**Background**

A plating shop rinses racks of work in four dips, one after another. It needs a four-station plastic rinse tank, open at the top, to stand in its line. The work passes from the first station to the fourth and must leave through the cleanest water. The maker is a plastics sheet fabricator that will build 20 tanks a year. It takes sheet up to 4 m long, welds seams by hand and has no moulding equipment.

**Goals**

- Each station takes a rack 800 mm long, 680 mm wide and 600 mm deep, hanging free and fully under water.
- Fresh water for the whole tank: 10 to 40 L/min.
- A dipped rack displaces up to 8 L. This must not send water back to a cleaner station.
- At least 50 mm from running water level to rim.
- Any station drains to its last 50 mm within 20 minutes while its neighbours stay full.
- No leak in 24 hours.

**Constraints**

- Outside limits with all fittings: 4,400 mm long, 1,150 mm wide, 1,000 mm high.
- Empty mass at most 280 kg, for the hoist that sets it down.
- Long walls bow at most 10 mm when full, over the tank's life.
- Water at 15 to 60 °C with dilute sulfuric acid, hydrochloric acid and caustic soda.
- Loaded work bars lie across the long edges, up to 1,000 N each, shared by both edges.
- The tank stands on a flat floor. Two 3/8 in or M10 anchors hold it while it is empty.
- Plant connections at the rear: supply nipple 1-1/2 NPT; waste line with a 2 in class 150 flat-face flange; drain lines with 1 NPT male ends. The supply valve and back-flow preventer are the plant's.
- A 1 in pipe (33.4 mm outside) runs along the front in clamps for 1-5/8 in strut channel, up to 300 N per support. Another crosses the rear edge at the waste end. A 10 mm probe lead crosses the front edge at the clean end.

# The design

**What the brief asks of the shell**

At rest the highest water stands 749 mm above the tank floor, so the pressure there is 1,000 × 9.81 × 0.749 = 7.3 kPa. It acts on the outer walls all the time. It acts on a divider whenever one neighbour is drained. The other loads are 500 N on each long edge and 300 N on a pipe support.

**1. Four stations in a row**

A two-by-two block would be shorter, but two racks side by side need 1,360 mm and the limit is 1,150 mm. In a row, each station is 889 × 762 mm inside. That leaves about 44 mm at each end of the rack and 41 mm at each side. The tank is 3,962 mm long over the rim, so every long piece can be cut whole from 4 m sheet.

**2. One stream, against the work**

Feeding the stations in parallel would give each only 10 of the 40 L/min. Instead all the water enters station 4, the cleanest, and runs through 3, 2 and 1 to waste.

**3. Getting water past a divider**

- A submerged port would need about 53 mm bore to pass 40 L/min at 13 mm of head. Draining one station would then drain the next, unless each port had a valve.
- A plain weir keeps the stations apart, but clean water can skim across the surface to the next weir.
- I take a weir with a baffle 31.75 mm downstream of it. Water spills over the weir, falls down the chute, passes through a 101.6 mm gap under the baffle and rises past the work.

**4. Crests that step down**

Each crest is 19 mm lower than the one upstream. At 40 L/min about 6 mm of water stands over a crest, which leaves 13 mm. Over 0.70 m² of station and chute that takes 9 L, against the 8 L a rack displaces. At 10 L/min the film is only some 2.5 mm, so crests are routed straight and set level.

**5. Polypropylene, welded**

PVC sheet would resist the chemicals, but 60 °C is about its limit. PP keeps a margin there and welds to itself without glue. All wetted sheet, pipe and port fittings are PP; the valves add PTFE seats and EPDM seals.

**6. Wall thickness against mass**

Base, walls and rim are 19.05 mm. A wall strip clamped at its foot and propped at the rim sees at most 7.3 kPa × (0.8 m)² / 15 = 311 N·m per metre, or about 5 MPa. PP yields near 30 MPa at room temperature and at roughly half that at 60 °C. Creep is the harder question. Walls of 25.4 mm would bow less, but add 0.140 m³ / 3 × 900 kg/m³ = 42 kg and bring the tank to 296 kg. I keep 19.05 mm. By itself it would bow 19 mm after years at 60 °C, so a girth band 57 mm wide and 25.4 mm thick is welded round the walls at half height, just above the pads. It is PP too, so it grows with the tank, where steel would have to slide. It adds 0.0138 m³ × 900 kg/m³ = 12 kg.

The band takes at most 1.5 N per mm of its length. With some 200 mm of wall it forms a tee of 2,040,000 mm⁴. A bow that grows from 3 to 19 mm means that the stiffness of PP has crept from 1,300 to 205 MPa. Between dividers the tee then bows 1.5 × 889⁴ / (384 × 205 × 2,040,000) = 6 mm. In station 1 the span is 952 mm and the tank's corner turns a little, which makes it 8 mm. At the wall's foot the strip now sees 79 N·m per metre, and in station 1 32 more because the band gives: 111 in all, or 1.8 MPa.

**7. Dividers**

The three weirs between stations bear a full head from one side, so they are 19.05 mm too. At mid-height a strip between the walls sees 3.7 kPa × (0.762 m)² / 12 = 179 N·m per metre, or 3 MPa. In 12.7 mm sheet it would be 6.7 MPa. The baffles have water on both sides and are 12.7 mm. Two ribs in each chute space the baffle from the weir and tie them together.

No welding nozzle fits in the chute. The baffle's sides are therefore bevelled 11.5 mm deep and welded through from the open side. The ribs reach 25 mm below the baffle, so that their lower ends can be welded as well.

**8. Waste outlet**

Station 1 spills into a trough 50.8 mm wide and 95 mm deep along the end wall. A slot of 38 × 48 mm leads to a 2 in pipe and flange. With the trough full to the crest it passes 0.6 × 1,517 mm² × 1.12 m/s = 61 L/min.

The pipe's seat in the rear wall reaches 5 mm past the end wall's inner face. The rear wall therefore runs through both corners, and the seat stays in whole sheet. A gusset braces the pipe from above.

**9. Drains in the rear wall**

Bottom drains would empty the tank fully but need a stand. About 150 mm for a valve and elbow would lift the pipe hanger's top from 906 to 1,056 mm. Each station instead has a 25 mm ball valve low in the rear wall. The slowest, station 1, takes 2 × 0.48 m³ / (0.6 × 491 mm² × 3.56 m/s), about 15 minutes.

**10. Rim, pipes and floor anchors**

The rim is 76 mm wide and stiffens the wall tops. Beside station 1 the rear strip widens to 152 mm, over the outlet and the first drain valve. A 500 N load at the edge spreads at 45° and gives 3 × 500 / 19.05² = 4 MPa, or about 8 MPa at the shelf's free end.

Three steel channels stand on pads welded to the front wall, so no screw pierces a wet wall. Two ears take the floor anchors. From cold to hot the tank grows about 26 mm in length. Bolts at one end would have to drag its full weight, so they come out before it is filled.

**Making the pieces**

- Panel saw: base and long walls, as plain rectangles.
- Gantry router: rear wall ports and corners, rear rim outline. Inside corners keep a radius.
- Sheet router: end walls, weirs, baffles, gusset.
- Sawn from strip or stock: ears, ribs, trough floor, front and end rims, girth band, pads, outlet pipe, channels. The channels are powder coated.
- Bought: inlet spud, drain couplings, valves, outlet flange, pipe hanger, lead clip, stainless screws, washers and nut.

**Assembly**

1. Weld the ears to the base.
2. Fuse the four walls into a loop, stand it on the base and tack its ends.
3. Weld up the trough, and the ribs to the weirs. Spring the long walls apart, lower these in, level the crests and weld both faces.
4. Run the floor seams while no port is in the way.
5. Clamp the baffles to the ribs and weld them.
6. Weld in the inlet, drain couplings, outlet and gusset.
7. Fuse the rim frame and weld it on, then the four strips of the girth band, then the pads.
8. Screw in each valve's male end and draw the body on with its union nut.
9. Fill each station alone for 24 hours, then run water and check the overflow.
10. Fit channels, hanger and clip.

**Check against the brief**

- Rack room: met; 889 × 762 mm, least water depth 692 mm.
- Water, 10 to 40 L/min: met by calculation; the outlet passes 61 L/min.
- No backflow at 8 L: met by calculation for one rack at a time; 9 L at full flow, so a quick dip is to be tested.
- Rim above water: met; 64 mm to the rim's top when running, 52 mm just after a dip.
- Draining: about 15 minutes, to be tested. The floor is flat and the valves sit above its weld, so 35 mm (about 25 L) must be sucked out.
- One station empty beside a full one: 3 MPa in the weir; to be tested at 60 °C. Its seams bear no more than that for years, so their strength over the time a station stands empty must be worked out first.
- No leak: to be tested on every tank.
- Outside size: met; 3,975 × 1,000 × 906 mm with ears, channels and hanger.
- Mass: not yet shown; 0.291 m³ × 900 kg/m³ = 262 kg, plus 4 kg of fittings, leaves 14 kg below the limit. Weld beads and the sheet's thickness tolerance must be added to the sum before sheet is ordered, and the first tank weighed.
- Wall bow: met by calculation. With the girth band I estimate 1 mm when new, 5 mm after years at 20 °C and 8 mm at 60 °C, still to be tested. Without it these would be 3, 12 and 19 mm.
- Chemicals and temperature: the wetted pieces resist the listed dilute solutions; the strength of the wall seams after years at 60 °C is to be tested. PP itself bears about 5 MPa for years at that heat, and an extruded seam some 0.6 of that, or 3 MPa. Without the band the walls' foot would see 5 MPa; with it, 1.8 MPa, which leaves a factor of about 1.6. A seam that fails could still burst and scald someone, so this test must be passed before release. Splashes of hydrochloric acid can pit the stainless screws, hanger and clip, so these must be rinsed and inspected. Chromic and strong nitric acid are excluded.
- Work bars: open; 4 MPa along the rim, but 8 MPa at the shelf's free end, where PP bears only about 5 MPa for years at 60 °C. That end needs a gusset under it, which isn't in the model yet. The rim's seam to the wall is to be worked out and tested.
- Pipe supports, 300 N: to be tested for creep in the pads' threads. The pipe must be free to slide in its clamps as the tank grows.
- Rear pipe and probe lead: met in size and place; a hanger for 33.4 mm pipe at the waste end, a 10 mm clip at the clean end.
- Plant connections: met in size and thread. The plant's pipes need flexible lengths, since the tank grows when warm. The inlet is under water, so the plant's back-flow preventer is essential.
- Floor anchors: met for the empty tank only. The ears have 7 mm of edge beyond the hole and must not be bolted in use.

design.py (build123d, millimetres) builds the pieces and their assembly, and ends with product, the parts list, where each made piece names the folder of its shop programs. Its other words: bodies: what moves as one, the first standing still; joins: how the copies of a body hold; joints: a tree, each at 0 in the pose drawn; holds_by: the pair that keeps a setting, or hand, or load; order: each copy with the way it comes from, and how far; show: about six seconds of the product at work; carries: the load of its use; yearly: how many are made in a year; spec: the ratings, loads, sizes and flows of such a product; fills: oil, gas, sand, potting or vacuum in a vessel, not drawn.

FILE: design.py
"""Four-station counterflow rinse tank, welded from polypropylene sheet."""
import math

from build123d import *

IN = 25.4

# Shell. Station 1 (dirtiest) is at -x, station 4 (cleanest) at +x.
LENGTH, WIDTH, HEIGHT = 156 * IN, 39 * IN, 33 * IN
INSIDE_W = 30 * IN
PLATE = 0.75 * IN  # base, walls and rim
RIM_W = 3 * IN
SHELF_L = 43.5 * IN  # the rear rim is wider beside station 1
SHELF_R = 8  # inside corner at the shelf's end
LEDGE = 1.5 * IN  # base beyond the walls; the weld beads on it are not drawn
CORNER_R = 6
INSIDE_L = LENGTH - 2 * RIM_W
OUTSIDE_L, OUTSIDE_W = INSIDE_L + 2 * PLATE, INSIDE_W + 2 * PLATE
BASE_L, BASE_W = OUTSIDE_L + 2 * LEDGE, OUTSIDE_W + 2 * LEDGE
SHELF_W = WIDTH - INSIDE_W - RIM_W
RIM_Z = HEIGHT - PLATE
WALL_H = RIM_Z - PLATE
BAND_W, BAND_T, BAND_Z = RIM_W - PLATE, 1 * IN, 15.5 * IN  # a girth band holds the walls at half height, flush with the rim and clear of the pads
BAND_X, BAND_Y = (OUTSIDE_L + BAND_W) / 2, (OUTSIDE_W + BAND_W) / 2
END_WALL_W = INSIDE_W + PLATE  # the rear wall runs through both corners, so that the ports there stand in whole sheet

# The ears hold the empty tank in place. In use it stands by its weight with the bolts out, since from 15 to 60 C it grows 26 by 6
EAR_L, EAR_W = 4 * IN, 1.25 * IN
EAR_HOLE = 11  # for a 3/8 in or M10 anchor bolt
EAR_HOLE_AT = (0.75 * IN, 1 * IN)  # from the seam, from the side of the base
EAR_BEVEL = 4  # above and below, for the butt weld

# Water spills over a weir, falls down the chute and passes under the baffle into the next station
STATIONS = 4
PITCH = INSIDE_L / STATIONS
DIVIDER = 0.5 * IN  # baffles, ribs and trough
WEIR_T = 0.75 * IN  # these three bear the whole head when the next station is drained
CHUTE = 1.25 * IN
UNDERFLOW = 4 * IN
LOW_CREST, CREST_STEP = 28 * IN, 0.75 * IN
BAFFLE_Z = PLATE + UNDERFLOW
BAFFLE_H = RIM_Z - BAFFLE_Z
BAFFLE_BEVEL = 11.5  # only one face can be reached, so the seam is welded right through from there
BAFFLE_X = [-INSIDE_L / 2 + n * PITCH for n in range(1, STATIONS)]
WEIR_X = [x + DIVIDER + CHUTE for x in BAFFLE_X]
WEIR_H = [LOW_CREST + n * CREST_STEP - PLATE for n in range(1, STATIONS)]
RIB_SPAN, RIB_L = 18 * IN, BAFFLE_H + 1 * IN  # two ribs in each chute space the baffle from the weir, and tie them together

# Station 1 spills over the outlet weir into a shallow trough along the left end wall
TROUGH_W = 2 * IN
TROUGH_H = 4.25 * IN
TROUGH_Z = LOW_CREST - TROUGH_H
OUTLET_WEIR_X = -INSIDE_L / 2 + TROUGH_W
STATION_X = [OUTLET_WEIR_X + DIVIDER] + [x + WEIR_T for x in WEIR_X]  # where each begins

# Ports in the rear wall
PORT_PLAY = 0.4  # of a fitting in its hole
NPT_PITCH = IN / 11.5  # ASME B1.20.1; the fittings' threads taper 1 in 16 and seal with PTFE tape, but are drawn straight
LOW_PORT_Z = 2.625 * IN
INLET_X, INLET_SPIGOT = INSIDE_L / 2 - 2 * IN, 60
INLET_THREAD = 48.3  # 1-1/2 NPT
COLLAR_D, COLLAR_FACE_D, COLLAR_H = 86, 70, 5
OUTLET_X, OUTLET_Z = OUTLET_WEIR_X - TROUGH_W / 2, 25.5 * IN
OUTLET_W, OUTLET_H = 1.5 * IN, 48  # an upright slot in the wall, clear of the trough's seams
PIPE_D, PIPE_WALL = 60.3, 5.5  # 2 in schedule 80 pipe
PIPE_BORE = PIPE_D - 2 * PIPE_WALL
PIPE_SEAT = 6  # the pipe is let into the wall's dry side, and welded there
FLANGE_D, FLANGE_T = 6 * IN, 0.75 * IN  # outside and bolt pattern of ASME B16.5 class 150, 2 in, flat face
BOLT_CIRCLE, BOLT_HOLE, BOLTS = 4.75 * IN, 19, 4
HUB_D, HUB_H, SOCKET_DEPTH = 76, 16, 25
FLANGE_Y = INSIDE_W / 2 + SHELF_W  # its face is flush with the shelf's edge
STUB_L = SHELF_W - PLATE + PIPE_SEAT - FLANGE_T - HUB_H + SOCKET_DEPTH
GUSSET_L, GUSSET_H, GUSSET_TIP, GUSSET_RELIEF = 3 * IN, 4 * IN, 0.5 * IN, 10  # the relief clears the pipe's bead
CHAMFER = 1

# A drain for each station: a half coupling, flush inside, with a valve in it
DRAIN_X = [x + 4 * IN for x in STATION_X]
DRAIN_D, DRAIN_H = 44.5, 12  # leaves room under it for its own bead of 6 and the floor's fillet of 19
DRAIN_THREAD = 33.4  # 1 NPT
VALVE_BORE, VALVE_BALL, VALVE_STEM, VALVE_D, VALVE_END_D = 25, 40, 12, 52, 44
VALVE_NUT_D, VALVE_NUT_L, VALVE_MIDDLE = 68, 24, 30
VALVE_END_L, VALVE_MALE, VALVE_IN = 12, 20, 14
LEVER_Z, LEVER_REACH, LEVER_W, LEVER_H = 44, 60, 24, 16
VALVE_HALF = VALVE_MIDDLE / 2 + VALVE_NUT_L + VALVE_END_L

# Pipe supports on the front wall: standard 1-5/8 in strut, for 3/8 in channel nuts
STRUT, STRUT_T, STRUT_SLOT, STRUT_LIP, STRUT_R = 41.3, 2.7, 22.2, 7.1, 4
STRUT_L, STRUT_Z = 12 * IN, 8.625 * IN
STRUT_X = [-68 * IN + n * 59.5 * IN for n in range(3)]
PAD_L, PAD_W, PAD_T = 12.5 * IN, 1.75 * IN, 1 * IN
STRUT_SCREW, STRUT_SCREW_L, SCREW_SPAN = 8, 25, 9 * IN  # tightened to 2 N m
STRUT_HOLE = 10  # coarse clearance, since the pad grows 1.3 more than the strut when warm
WASHER_T = 1.6

# Fittings on the rim
RIM_SCREW, RIM_SCREW_HOLE, SMALL_SCREW_L = 6, 6.6, 16
HANGER_AT = (OUTLET_X, FLANGE_Y - 0.75 * IN)
HANGER_PIPE, HANGER_T, HANGER_W = 33.4, 1.5, 19  # for 1 in pipe
HANGER_FOOT, HANGER_GAP, HANGER_AXIS, HANGER_H, HANGER_BOLT_Z = 20, 7, 32, 68, 60
CLIP_AT = (INSIDE_L / 2 - 2.625 * IN, -(INSIDE_W + RIM_W) / 2)
CLIP_D, CLIP_T, CLIP_W, CLIP_BEND, CLIP_REACH, CLIP_TAIL, CLIP_LEGS = 10, 1, 15, 1.5, 15, 7.5, 2.2
SPARE_HOLE = 5  # two spare holes at the shelf's end
SPARE_AT = [(-LENGTH / 2 + SHELF_L - 1.5 * IN, INSIDE_W / 2 + y) for y in (1 * IN, 4.5 * IN)]

UP = (Align.CENTER, Align.CENTER, Align.MIN)

# Outlines of the flat pieces, counter-clockwise; the rim strips lie where they do in the frame
RIM_X, RIM_Y = INSIDE_L / 2, INSIDE_W / 2
END_RIM = [(RIM_X, -RIM_Y), (RIM_X + RIM_W, -RIM_Y - RIM_W), (RIM_X + RIM_W, RIM_Y + RIM_W), (RIM_X, RIM_Y)]
FRONT_RIM = [(-RIM_X - RIM_W, -RIM_Y - RIM_W), (RIM_X + RIM_W, -RIM_Y - RIM_W), (RIM_X, -RIM_Y), (-RIM_X, -RIM_Y)]
SHELF_CORNER = (-LENGTH / 2 + SHELF_L, RIM_Y + RIM_W)
REAR_RIM = [(-RIM_X, RIM_Y), (RIM_X, RIM_Y), (RIM_X + RIM_W, RIM_Y + RIM_W), SHELF_CORNER,
            (SHELF_CORNER[0], FLANGE_Y), (-RIM_X - RIM_W, FLANGE_Y), (-RIM_X - RIM_W, RIM_Y + RIM_W)]
GUSSET = [(-GUSSET_L, 0), (-GUSSET_RELIEF, 0), (0, GUSSET_RELIEF), (0, GUSSET_H), (-GUSSET_TIP, GUSSET_H), (-GUSSET_L, GUSSET_TIP)]
# The rear wall's ports as seen from behind, with the diameter of the fitting in each low one
OUTLET_AT = (-OUTLET_X, OUTLET_Z - PLATE)
LOW_PORTS = [((-x, LOW_PORT_Z - PLATE), d) for x, d in [(INLET_X, INLET_SPIGOT), *[(x, DRAIN_D) for x in DRAIN_X]]]
RIB_Y = (-RIB_SPAN / 2, RIB_SPAN / 2)
SCREW_Y = (-SCREW_SPAN / 2, SCREW_SPAN / 2)


def panel(length, height, thickness):
    """A plain rectangle of sheet, lying flat, with the middle of its lower edge at the origin."""
    with BuildPart() as sheet:
        Box(length, height, thickness, align=(Align.CENTER, Align.MIN, Align.MIN))
    return sheet.part


def flat(outline, thickness):
    with BuildPart() as sheet:
        with BuildSketch():
            Polygon(*outline, align=None)
        extrude(amount=thickness)
    return sheet.part


def make_base():
    with BuildPart() as base:
        Box(BASE_L, BASE_W, PLATE, align=UP)
    return base.part


def make_ear():
    with BuildPart() as ear:
        Box(EAR_W, EAR_L, PLATE, align=Align.MIN)
        chamfer(ear.edges().filter_by(Axis.Y).group_by(Axis.X)[0], EAR_BEVEL)
        with Locations(EAR_HOLE_AT):
            Hole(EAR_HOLE / 2)
    return ear.part


def make_front_wall():
    return panel(INSIDE_L, WALL_H, PLATE)


def make_rear_wall():
    with BuildPart() as wall:
        add(panel(OUTSIDE_L, WALL_H, PLATE))
        fillet(wall.edges().filter_by(Axis.Y).group_by(Axis.Z)[-1], CORNER_R)
        for place, fitting in LOW_PORTS:
            with Locations(place):
                Hole((fitting + PORT_PLAY) / 2)
        with BuildSketch(), Locations(OUTLET_AT):
            SlotOverall(OUTLET_H, OUTLET_W, rotation=90)
        extrude(amount=PLATE, mode=Mode.SUBTRACT)
        with Locations((*OUTLET_AT, PLATE)):
            Hole((PIPE_D + PORT_PLAY) / 2, depth=PIPE_SEAT)
    return wall.part


def make_end_wall():
    with BuildPart() as wall:
        add(panel(END_WALL_W, WALL_H, PLATE))
        fillet(wall.edges().filter_by(Axis.Y).group_by(Axis.Z)[-1].sort_by(Axis.X)[-1], CORNER_R)
    return wall.part


def make_weir(station):
    """The weir that station 2, 3 or 4 spills over."""
    return panel(INSIDE_W, WEIR_H[station - 2], WEIR_T)


def make_outlet_weir():
    return panel(INSIDE_W, TROUGH_H, DIVIDER)


def make_trough_floor():
    return panel(INSIDE_W, DIVIDER, TROUGH_W)


def make_rib():
    return panel(DIVIDER, RIB_L, CHUTE)


def make_baffle():
    with BuildPart() as baffle:
        add(panel(INSIDE_W, BAFFLE_H, DIVIDER))
        chamfer(baffle.edges().filter_by(Axis.Y).group_by(Axis.Z)[-1], BAFFLE_BEVEL)
    return baffle.part


def make_end_rim():
    return flat(END_RIM, PLATE)


def make_front_rim():
    with BuildPart() as rim:
        add(flat(FRONT_RIM, PLATE))
        with Locations(CLIP_AT):
            Hole(RIM_SCREW / 2)  # M6
    return rim.part


def make_rear_rim():
    with BuildPart() as rim:
        add(flat(REAR_RIM, PLATE))
        fillet(rim.edges().filter_by(Axis.Z).sort_by_distance(SHELF_CORNER)[0], SHELF_R)
        with Locations(HANGER_AT):
            Hole(RIM_SCREW / 2)  # M6
        with Locations(*SPARE_AT):
            Hole(SPARE_HOLE / 2)
    return rim.part


def make_long_band():
    with BuildPart() as band:
        Box(LENGTH, BAND_W, BAND_T, align=UP)
    return band.part


def make_end_band():
    """Fits between the ends of the long bands."""
    with BuildPart() as band:
        Box(BAND_W, OUTSIDE_W, BAND_T, align=UP)
    return band.part


def make_outlet_pipe():
    with BuildPart() as pipe:
        Cylinder(PIPE_D / 2, STUB_L, align=UP)
        Hole(PIPE_BORE / 2)
    return pipe.part


def make_gusset():
    return flat(GUSSET, DIVIDER)


def make_pad():
    """Takes the strut's screws, so that none pierces the wet wall."""
    with BuildPart() as pad:
        Box(PAD_W, PAD_L, PAD_T, align=UP)
        with Locations(*[(0, y) for y in SCREW_Y]):
            Hole(STRUT_SCREW / 2)  # M8
    return pad.part


def make_strut():
    outer, inner, slot = STRUT / 2, STRUT / 2 - STRUT_T, STRUT_SLOT / 2
    with BuildPart() as strut:
        with BuildSketch(Plane.XZ) as section:
            Polygon((0, 0), (outer, 0), (outer, STRUT), (slot, STRUT), (slot, STRUT - STRUT_LIP),
                    (slot + STRUT_T, STRUT - STRUT_LIP), (slot + STRUT_T, STRUT - STRUT_T), (inner, STRUT - STRUT_T),
                    (inner, STRUT_T), (0, STRUT_T), align=None)
            for x, z, radius in ((outer, 0, STRUT_R), (outer, STRUT, STRUT_R), (slot, STRUT, STRUT_R),
                                 (inner, STRUT_T, STRUT_R - STRUT_T), (inner, STRUT - STRUT_T, STRUT_R - STRUT_T),
                                 (slot + STRUT_T, STRUT - STRUT_T, STRUT_R - STRUT_T)):
                fillet(section.sketch_local.vertices().sort_by_distance((x, z))[0], radius)
            mirror(about=Plane.YZ)
        extrude(amount=STRUT_L / 2, both=True)
        with Locations(*[(0, y) for y in SCREW_Y]):
            Hole(STRUT_HOLE / 2)
    return strut.part


# Bought parts

def make_inlet_boss():
    """Nearly flush; the plant's supply pipe screws into it."""
    with BuildPart() as boss:
        with BuildSketch(Plane.XZ):
            Polygon((0, -PLATE), (INLET_SPIGOT / 2, -PLATE), (INLET_SPIGOT / 2, 0), (COLLAR_D / 2, 0), (COLLAR_D / 2, CHAMFER),
                    (COLLAR_FACE_D / 2, COLLAR_H), (0, COLLAR_H), align=None)
        revolve(axis=Axis.Z)
        Hole(INLET_THREAD / 2)
    return boss.part


def make_drain_coupling():
    with BuildPart() as coupling:
        Cylinder(DRAIN_D / 2, PLATE + DRAIN_H, align=UP)
        chamfer(coupling.edges().sort_by(Axis.Z)[-1], CHAMFER)
        Hole(DRAIN_THREAD / 2)
    return coupling.part


def make_outlet_flange():
    """The gasket face lies on z = 0; the pipe is fused into the socket in the hub above it."""
    with BuildPart() as flange:
        Cylinder(FLANGE_D / 2, FLANGE_T, align=UP)
        Cylinder(HUB_D / 2, FLANGE_T + HUB_H, align=UP)
        chamfer(flange.edges().filter_by(GeomType.CIRCLE).group_by(SortBy.RADIUS)[-1], CHAMFER)
        with Locations((0, 0, FLANGE_T + HUB_H)):
            CounterBoreHole(PIPE_BORE / 2, PIPE_D / 2, SOCKET_DEPTH)
        with PolarLocations(BOLT_CIRCLE / 2, BOLTS, start_angle=180 / BOLTS):
            Hole(BOLT_HOLE / 2)
    return flange.part


def make_hanger():
    """A one-piece conduit hanger: foot, two jaws, and two ears that a bolt draws together."""
    with BuildPart() as hanger:
        with BuildSketch(Plane.XZ):
            for wall, mode in ((HANGER_T, Mode.ADD), (0, Mode.SUBTRACT)):
                with Locations((0, HANGER_T - wall)):
                    Rectangle(HANGER_FOOT + 2 * wall, HANGER_AXIS, align=(Align.CENTER, Align.MIN), mode=mode)
                with Locations((0, HANGER_AXIS)):
                    Circle(HANGER_PIPE / 2 + wall, mode=mode)
                    Rectangle(HANGER_GAP + 2 * wall, HANGER_H - HANGER_AXIS, align=(Align.CENTER, Align.MIN), mode=mode)
        extrude(amount=HANGER_W / 2, both=True)
        Hole(RIM_SCREW_HOLE / 2, depth=HANGER_T)
        with Locations(Plane.YZ.shift_origin((0, 0, HANGER_BOLT_Z))):
            Hole(RIM_SCREW_HOLE / 2)
    return hanger.part


def make_clip():
    """A P-clip with its screw hole at the origin; it can hold a lead of the plant's where that crosses the rim."""
    loop, bend = (CLIP_D + CLIP_T) / 2, CLIP_BEND + CLIP_T / 2
    loop_z, leg_z = loop + CLIP_T / 2, CLIP_LEGS - CLIP_T / 2
    fall = math.degrees(math.asin((loop_z - leg_z - bend) / (loop + bend)))
    bend_x = (loop + bend) * math.cos(math.radians(fall)) - CLIP_REACH
    with BuildPart() as clip:
        with BuildLine(Plane.XZ) as path:
            Line((CLIP_TAIL, CLIP_T / 2), (-CLIP_REACH, CLIP_T / 2))
            CenterArc((-CLIP_REACH, loop_z), loop, -90, -270 - fall)
            CenterArc((bend_x, leg_z + bend), bend, 180 - fall, 90 + fall)
            Line((bend_x, leg_z), (CLIP_TAIL, leg_z))
        with BuildSketch(Plane.YZ.offset(CLIP_TAIL)):
            Rectangle(CLIP_W, CLIP_T, align=(Align.CENTER, Align.MIN))
        sweep(path=path.line)
        Hole(RIM_SCREW_HOLE / 2)
        fillet(clip.edges().filter_by(Axis.Z).group_by(Axis.X)[-1], 0.4 * CLIP_W)
    return clip.part


def make_valve_body():
    """A true-union ball valve along z, with its male end at -z and its stem toward +y."""
    with BuildPart() as body:
        with Locations((0, 0, VALVE_MIDDLE / 2)):
            Cylinder(VALVE_NUT_D / 2, VALVE_NUT_L, align=UP)
        chamfer(body.edges().filter_by(GeomType.CIRCLE), 2 * CHAMFER)
        with BuildSketch():
            RegularPolygon(VALVE_END_D / 2, 8, major_radius=False)
        extrude(amount=VALVE_HALF)
        mirror(about=Plane.XY)
        Cylinder(VALVE_D / 2, VALVE_MIDDLE)
        with Locations((0, 0, -VALVE_HALF - VALVE_MALE)):
            Cylinder(DRAIN_THREAD / 2, VALVE_MALE, align=UP)
        with Locations(Rotation(-90, 0, 0)):
            Cylinder(LEVER_W / 2, LEVER_Z - 0.3, align=UP)
            Cylinder(VALVE_STEM / 2 + 0.1, LEVER_Z, align=UP, mode=Mode.SUBTRACT)
        Sphere(VALVE_BALL / 2 + 0.15, mode=Mode.SUBTRACT)
        with Locations((0, 0, VALVE_HALF)):
            CounterBoreHole(VALVE_BORE / 2, DRAIN_THREAD / 2, VALVE_MALE)
    return body.part


def make_valve_handle():
    """Ball, stem and lever, shut: the lever and the ball's bore lie across the pipe."""
    with BuildPart() as handle:
        Sphere(VALVE_BALL / 2)
        with Locations(Rotation(-90, 0, 0)):
            Cylinder(VALVE_STEM / 2, LEVER_Z, align=UP)
        with Locations(Plane.YZ):
            Hole(VALVE_BORE / 2)
        with BuildSketch(Plane.ZX.offset(LEVER_Z)), Locations((0, (LEVER_W / 2 - LEVER_REACH) / 2)):
            SlotOverall(LEVER_REACH + LEVER_W / 2, LEVER_W, rotation=90)
        extrude(amount=LEVER_H)
        fillet(handle.faces().sort_by(Axis.Y)[-1].edges(), LEVER_H / 4)
    return handle.part


def make_screw(d, length, head_d, key):
    """ISO 4762 socket cap screw."""
    with BuildPart() as screw:
        Cylinder(head_d / 2, d, align=UP)
        chamfer(screw.edges().sort_by(Axis.Z)[-1], d / 10)
        with Locations((0, 0, -length)):
            Cylinder(d / 2, length, align=UP)
        with BuildSketch(Plane.XY.offset(d)):
            RegularPolygon(key / 2, 6, major_radius=False)
        extrude(amount=-0.55 * d, mode=Mode.SUBTRACT)
    return screw.part


def make_pan_screw(d=6, length=SMALL_SCREW_L, head_d=12, head_h=4.6):
    """ISO 7045 pan head screw."""
    with BuildPart() as screw:
        Cylinder(head_d / 2, head_h, align=UP)
        fillet(screw.edges().sort_by(Axis.Z)[-1], head_h / 2)
        with Locations((0, 0, -length)):
            Cylinder(d / 2, length, align=UP)
        with BuildSketch(Plane.XY.offset(head_h)):
            Rectangle(d, d / 5)
            Rectangle(d / 5, d)
        extrude(amount=-head_h / 2, mode=Mode.SUBTRACT)
    return screw.part


def make_nut(d=6, flats=10, hexagon_h=5.2, collar_d=9.4, height=7):
    """ISO 7040 nylon-insert nut: it stays put while the hanger is empty."""
    with BuildPart() as nut:
        with BuildSketch():
            RegularPolygon(flats / 2, 6, major_radius=False)
        extrude(amount=hexagon_h)
        Cylinder(collar_d / 2, height, align=UP)
        Hole(d / 2)
    return nut.part


def make_washer(bore=8.4, outside=16):
    with BuildPart() as washer:
        Cylinder(outside / 2, WASHER_T, align=UP)
        Hole(bore / 2)
    return washer.part


def facing(direction, x, y, z):
    """Stands a flat piece up, its +z toward the direction given and its +y upward."""
    return Plane(origin=(x, y, z), x_dir=Vector(0, 0, 1).cross(Vector(direction)), z_dir=direction).location


FRONT, REAR, LEFT, RIGHT, ABOVE = (0, -1, 0), (0, 1, 0), (-1, 0, 0), (1, 0, 0), (0, 0, 1)
FRONT_Y, REAR_Y = -OUTSIDE_W / 2, OUTSIDE_W / 2
STRUT_SCREWS = [(x, STRUT_Z + y) for x in STRUT_X for y in SCREW_Y]
WASHER_Y = FRONT_Y - PAD_T - STRUT_T
VALVE_Y = REAR_Y + DRAIN_H - VALVE_IN + VALVE_MALE + VALVE_HALF
HANGER_EAR = HANGER_GAP / 2 + HANGER_T

if __name__ == "__main__":
    ear, end_wall, end_rim, baffle = make_ear(), make_end_wall(), make_end_rim(), make_baffle()
    rib, valve, handle = make_rib(), make_valve_body(), make_valve_handle()
    long_band, end_band = make_long_band(), make_end_band()
    coupling, pad, strut = make_drain_coupling(), make_pad(), make_strut()
    washer, strut_screw = make_washer(), make_screw(STRUT_SCREW, STRUT_SCREW_L, 13, 6)
    hanger_place = Location((*HANGER_AT, HEIGHT))
    assembly = Compound(children=[
        Location() * make_base(),  # Base-1
        Location((BASE_L / 2, -BASE_W / 2, 0)) * ear,  # Ear-1
        Location((BASE_L / 2, BASE_W / 2, PLATE), (180, 0, 0)) * ear,  # Ear-2
        facing(FRONT, 0, -INSIDE_W / 2, PLATE) * make_front_wall(),  # Front wall-1
        facing(REAR, 0, INSIDE_W / 2, PLATE) * make_rear_wall(),  # Rear wall-1
        facing(LEFT, -INSIDE_L / 2, -PLATE / 2, PLATE) * end_wall,  # End wall-1
        facing(RIGHT, INSIDE_L / 2, -PLATE / 2, RIM_Z) * Rotation(0, 0, 180) * end_wall,  # End wall-2
        facing(RIGHT, -INSIDE_L / 2, 0, TROUGH_Z) * make_trough_floor(),  # Trough floor-1
        facing(RIGHT, OUTLET_WEIR_X, 0, TROUGH_Z) * make_outlet_weir(),  # Outlet weir-1
        facing(RIGHT, WEIR_X[0], 0, PLATE) * make_weir(2),  # Low weir-1
        facing(RIGHT, WEIR_X[1], 0, PLATE) * make_weir(3),  # Middle weir-1
        facing(RIGHT, WEIR_X[2], 0, PLATE) * make_weir(4),  # High weir-1
        *[facing(LEFT, x, y, RIM_Z - RIB_L) * rib for x in WEIR_X for y in RIB_Y],  # Rib
        *[facing(LEFT, x + DIVIDER, 0, BAFFLE_Z) * baffle for x in BAFFLE_X],  # Baffle
        Location((0, 0, RIM_Z)) * make_front_rim(),  # Front rim-1
        Location((0, 0, RIM_Z)) * make_rear_rim(),  # Rear rim-1
        *[Location((0, 0, RIM_Z), (0, 0, turn)) * end_rim for turn in (180, 0)],  # End rim
        *[Location((0, y, BAND_Z)) * long_band for y in (-BAND_Y, BAND_Y)],  # Long band
        *[Location((x, 0, BAND_Z)) * end_band for x in (-BAND_X, BAND_X)],  # End band
        facing(REAR, INLET_X, REAR_Y, LOW_PORT_Z) * make_inlet_boss(),  # Inlet boss-1
        facing(REAR, OUTLET_X, REAR_Y - PIPE_SEAT, OUTLET_Z) * make_outlet_pipe(),  # Outlet pipe-1
        facing(FRONT, OUTLET_X, FLANGE_Y, OUTLET_Z) * make_outlet_flange(),  # Outlet flange-1
        facing(LEFT, OUTLET_X + DIVIDER / 2, REAR_Y, OUTLET_Z + PIPE_D / 2) * make_gusset(),  # Gusset-1
        *[facing(REAR, x, INSIDE_W / 2, LOW_PORT_Z) * coupling for x in DRAIN_X],  # Drain coupling
        *[facing(REAR, x, VALVE_Y, LOW_PORT_Z) * valve for x in DRAIN_X],  # Valve body
        *[facing(REAR, x, VALVE_Y, LOW_PORT_Z) * handle for x in DRAIN_X],  # Valve handle
        *[facing(FRONT, x, FRONT_Y, STRUT_Z) * pad for x in STRUT_X],  # Pad
        *[facing(FRONT, x, FRONT_Y - PAD_T, STRUT_Z) * strut for x in STRUT_X],  # Strut
        *[facing(FRONT, x, WASHER_Y, z) * washer for x, z in STRUT_SCREWS],  # Washer
        *[facing(FRONT, x, WASHER_Y - WASHER_T, z) * strut_screw for x, z in STRUT_SCREWS],  # Strut screw
        hanger_place * make_hanger(),  # Pipe hanger-1
        hanger_place * Location((0, 0, HANGER_T)) * make_screw(RIM_SCREW, SMALL_SCREW_L, 10, 5),  # Hanger screw-1
        hanger_place * facing(LEFT, -HANGER_EAR, 0, HANGER_BOLT_Z) * make_pan_screw(length=20),  # Jaw screw-1
        hanger_place * facing(RIGHT, HANGER_EAR, 0, HANGER_BOLT_Z) * make_nut(),  # Jaw nut-1
        Location((*CLIP_AT, HEIGHT), (0, 0, 180)) * make_clip(),  # Lead clip-1
        Location((*CLIP_AT, HEIGHT + CLIP_LEGS)) * make_pan_screw(),  # Clip screw-1
    ])


def copies(name, count):
    return [f"{name}-{n}" for n in range(1, count + 1)]


def put(names, direction, travel):
    return {"put": names, "from": direction, "travel": travel}


def npt(d, mouth, end, male=False):
    return {"male": male, "d": d, "pitch": NPT_PITCH, "from": [0, 0, mouth], "to": [0, 0, end]}


PP_PIECES = ["Base", "Ear", "Front wall", "Rear wall", "End wall", "Trough floor", "Outlet weir", "Low weir", "Middle weir", "High weir",
             "Rib", "Baffle", "Front rim", "Rear rim", "End rim", "Long band", "End band", "Outlet pipe", "Gusset", "Pad"]
WHITE_PP, BEIGE_PP = ({"material": "PP", "finish": f"{colour} plastic"} for colour in ("#f1efe8", "#d8d0ae"))
STAINLESS = {"material": "stainless steel 316", "finish": "stainless steel"}
VALVE = "true-union ball valve 1 NPT, male to female, polypropylene, PTFE seats, EPDM seals, 10 bar"
LONG_WALLS, END_WALLS, LONG_RIMS = ["Front wall-1", "Rear wall-1"], copies("End wall", 2), ["Front rim-1", "Rear rim-1"]
TROUGH, WEIRS = ["Outlet weir-1", "Trough floor-1"], ["Low weir-1", "Middle weir-1", "High weir-1"]
BAFFLES, RIBS = copies("Baffle", len(WEIRS)), copies("Rib", 2 * len(WEIRS))
RIB_PAIRS = list(zip(RIBS[::2], RIBS[1::2]))
EARS, END_RIMS, PADS = copies("Ear", 2), copies("End rim", 2), copies("Pad", len(STRUT_X))
LONG_BANDS, END_BANDS = copies("Long band", 2), copies("End band", 2)
DRAINS, VALVES, HANDLES = (copies(name, STATIONS) for name in ("Drain coupling", "Valve body", "Valve handle"))
DRAIN_JOINTS = [f"drain {n}" for n in range(1, STATIONS + 1)]
WETTED = ["Base-1", *LONG_WALLS, *END_WALLS, *TROUGH, *WEIRS, *RIBS, *BAFFLES, "Inlet boss-1", "Outlet pipe-1", "Outlet flange-1",
          *DRAINS, *VALVES, *HANDLES]
# The walls' corners and the rim's mitres are butt fused on a hot plate, which leaves a bead of 3. The other seams take PP rod:
# extruded fillets on floor, weirs, baffles and girth band, hot-gas beads of 5 to 6 on trough, ribs, rim, ears, pads and ports.
# The vees scraped by hand in flush seams are not drawn
WELDS = [*[(piece, "Base-1") for piece in EARS + LONG_WALLS + END_WALLS + WEIRS],
         *[(piece, wall) for piece in END_WALLS + TROUGH + WEIRS + BAFFLES for wall in LONG_WALLS],
         ("Trough floor-1", "Outlet weir-1"), ("Trough floor-1", "End wall-1"),
         *[(rib, plate) for pair, *plates in zip(RIB_PAIRS, WEIRS, BAFFLES) for rib in pair for plate in plates],
         *zip(LONG_RIMS + END_RIMS, LONG_WALLS + END_WALLS),
         *[(end, side) for end in END_RIMS for side in LONG_RIMS],
         *zip(LONG_BANDS + END_BANDS, LONG_WALLS + END_WALLS),
         *[(end, side) for end in END_BANDS for side in LONG_BANDS],
         *[(port, "Rear wall-1") for port in ["Inlet boss-1", "Outlet pipe-1", "Gusset-1", *DRAINS]],
         ("Gusset-1", "Outlet pipe-1"), ("Outlet flange-1", "Outlet pipe-1"),
         *[(piece, "Front wall-1") for piece in PADS]]
EMPTY_KG, WATER_L = 266, 2030
HEAD_BAR = 0.08

product = {
    "name": "Four-station counterflow plating rinse tank",
    "yearly": 20,
    "pieces": {
        **{name: {"folder": name.lower().replace(" ", "_"), **WHITE_PP} for name in PP_PIECES},
        "Strut": {"folder": "strut", "material": "mild steel S235", "finish": "#2c5c9a paint"},  # powder coat
        "Inlet boss": {"bought": "weld-in tank spud 1 1/2 NPT female, flush, polypropylene", "grams": 30, **WHITE_PP,
                       "threads": [npt(INLET_THREAD, COLLAR_H, -PLATE)]},
        "Drain coupling": {"bought": "half coupling 1 NPT, schedule 80, polypropylene", "grams": 20, **WHITE_PP,
                           "threads": [npt(DRAIN_THREAD, PLATE + DRAIN_H, 0)]},
        "Outlet flange": {"bought": "socket-fusion flange for 2 in pipe, class 150, polypropylene", "grams": 290, **BEIGE_PP},
        "Valve body": {"bought": VALVE, "grams": 230, **BEIGE_PP,
                       "threads": [npt(DRAIN_THREAD, -VALVE_HALF - VALVE_MALE, -VALVE_HALF, male=True),
                                   npt(DRAIN_THREAD, VALVE_HALF, VALVE_HALF - VALVE_MALE)]},
        "Valve handle": {"bought": VALVE, "grams": 45, "material": "PP", "finish": "red plastic"},
        "Washer": {"bought": "ISO7089 M8", **STAINLESS},
        "Strut screw": {"bought": "ISO4762 M8x25", **STAINLESS},
        "Pipe hanger": {"bought": "conduit hanger for 1 in pipe, stainless", "grams": 35, **STAINLESS},
        "Hanger screw": {"bought": "ISO4762 M6x16", **STAINLESS},
        "Jaw screw": {"bought": "ISO7045 M6x20", **STAINLESS},
        "Jaw nut": {"bought": "ISO7040 M6", **STAINLESS},
        "Lead clip": {"bought": "P-clip 10 mm, band 15 wide, bare stainless, M6", "grams": 8, **STAINLESS},
        "Clip screw": {"bought": "ISO7045 M6x16", **STAINLESS},
    },
    "bodies": {"tank": ["Base-1"], **{handle: [handle] for handle in HANDLES}},
    "joins": [[one, other, "weld"] for one, other in WELDS],
    # each lever turns a quarter between the valve's own stops, and the ball's seats hold it there
    "joints": [{"name": name, "type": "hinge", "on": "tank", "moves": handle, "at": [x, VALVE_Y, LOW_PORT_Z], "axis": ABOVE, "range": [0, 90],
                "holds_by": [handle, valve]} for name, handle, valve, x in zip(DRAIN_JOINTS, HANDLES, VALVES, DRAIN_X)],
    "show": [{"move": {name: angle}, "seconds": 0.75} for name in DRAIN_JOINTS for angle in (90, 0)],
    "order": [
        {"put": ["Base-1"]},
        put(EARS, RIGHT, 50),
        {"group": "wall loop", "steps": [
            {"put": ["Front wall-1"]}, put(["End wall-1"], LEFT, 50), put(["End wall-2"], RIGHT, 50), put(["Rear wall-1"], REAR, 50)]},
        put(["@wall loop"], ABOVE, 50),  # tacked at the ends only, so that the long walls can be sprung apart for the dividers
        {"group": "trough", "steps": [{"put": ["Outlet weir-1"]}, put(["Trough floor-1"], LEFT, 50)]},
        put(["@trough"], ABOVE, 300),  # set level, and welded on both faces
        *[{"group": f"ribbed {weir}", "steps": [{"put": [weir]}, put(pair, LEFT, 50)]} for weir, pair in zip(WEIRS, RIB_PAIRS)],
        # the walls are clamped to the weirs, which are welded on both faces; the floor seams follow, before any port is in their way
        *[put([f"@ribbed {weir}"], ABOVE, HEIGHT) for weir in WEIRS],
        put(BAFFLES, ABOVE, HEIGHT),  # clamped to the ribs, flush with their tops; welded to both ends of each, and to the walls
        put(["Inlet boss-1", *DRAINS], REAR, 50),  # welded inside and out; the floor's fillet is pared back for the inlet's collar
        {"group": "outlet", "steps": [{"put": ["Outlet pipe-1"]}, put(["Outlet flange-1"], REAR, 50)]},
        put(["@outlet"], REAR, 50),
        put(["Gusset-1"], ABOVE, 150),
        {"group": "rim frame", "steps": [put(LONG_RIMS, ABOVE, 50), put(END_RIMS, ABOVE, 50)]},
        put(["@rim frame"], ABOVE, 50),
        # the band follows the dividers, since it would keep the long walls from being sprung apart
        put(LONG_BANDS[:1], FRONT, 50), put(LONG_BANDS[1:], REAR, 50),
        put(END_BANDS[:1], LEFT, 50), put(END_BANDS[1:], RIGHT, 50),
        put(PADS, FRONT, 50),
        *[put(unit, REAR, 50) for unit in zip(VALVES, HANDLES)],  # the male end is screwed in alone; its nut then draws the body on
        put(copies("Strut", len(STRUT_X)), FRONT, 50),
        put(copies("Washer", len(STRUT_SCREWS)), FRONT, 60),
        put(copies("Strut screw", len(STRUT_SCREWS)), FRONT, 70),
        put(["Pipe hanger-1", "Lead clip-1"], ABOVE, 30),
        {"put": ["Hanger screw-1"], "path": [[0, 0, HANGER_AXIS - 5], [0, 40, 0]]},
        put(["Clip screw-1"], ABOVE, 30),
        put(["Jaw screw-1"], LEFT, 40),
        put(["Jaw nut-1"], RIGHT, 30),  # only run up to the ear; it is tightened once a pipe lies in the hanger
    ],
    "fills": [{"in": "Base-1", "of": "water", "litres": WATER_L}],  # it is in the whole welded shell, with the plant's pipes fitted
    "carries": [{"on": LONG_RIMS, "newtons": 1000}, {"on": ["Strut-2"], "newtons": 300}],  # a loaded work bar; a full pipe
    "spec": {
        "size": [LENGTH, WIDTH, None],  # over the rim; the ears stand 13 and the struts 10 beyond it
        "grams": 1000 * (EMPTY_KG + WATER_L),  # in use, with its water
        "bar": HEAD_BAR, "range_c": [15, 60],
        # the water's pressure falls from this at the floor to nothing at the surface, and acts on every wall and weir
        "loads": [{"in": "Front wall-1", "bar": HEAD_BAR}, {"in": "High weir-1", "bar": HEAD_BAR}],
        "wetted": WETTED, "meets": ["water", "dilute sulfuric acid", "dilute HCl", "NaOH"],
        "mates": [["Outlet flange-1", f"PCD {BOLT_CIRCLE:g}"], ["Inlet boss-1", "1 1/2 NPT"],
                  *[[valve, "1 NPT"] for valve in VALVES],
                  *[[ear, "3/8 in anchor bolt"] for ear in EARS],
                  *[[strut, "1-5/8 in strut channel"] for strut in copies("Strut", len(STRUT_X))]],
        # 10 to 40 L/min, by gravity from the inlet on; the valve that sets and shuts it is in the plant's supply pipe
        "flows": [{"of": "water", "bar": HEAD_BAR, "bore": 38, "in": [INLET_X, REAR_Y, LOW_PORT_Z], "out": [OUTLET_X, FLANGE_Y - 5, OUTLET_Z]},
                  *[{"of": "water", "bar": HEAD_BAR, "bore": VALVE_BORE, "in": [x, REAR_Y - 10, LOW_PORT_Z],
                     "out": [x, VALVE_Y + VALVE_HALF - 5, LOW_PORT_Z], "open": {name: 90}, "shut": {name: 0}} for name, x in zip(DRAIN_JOINTS, DRAIN_X)]],
    },
}
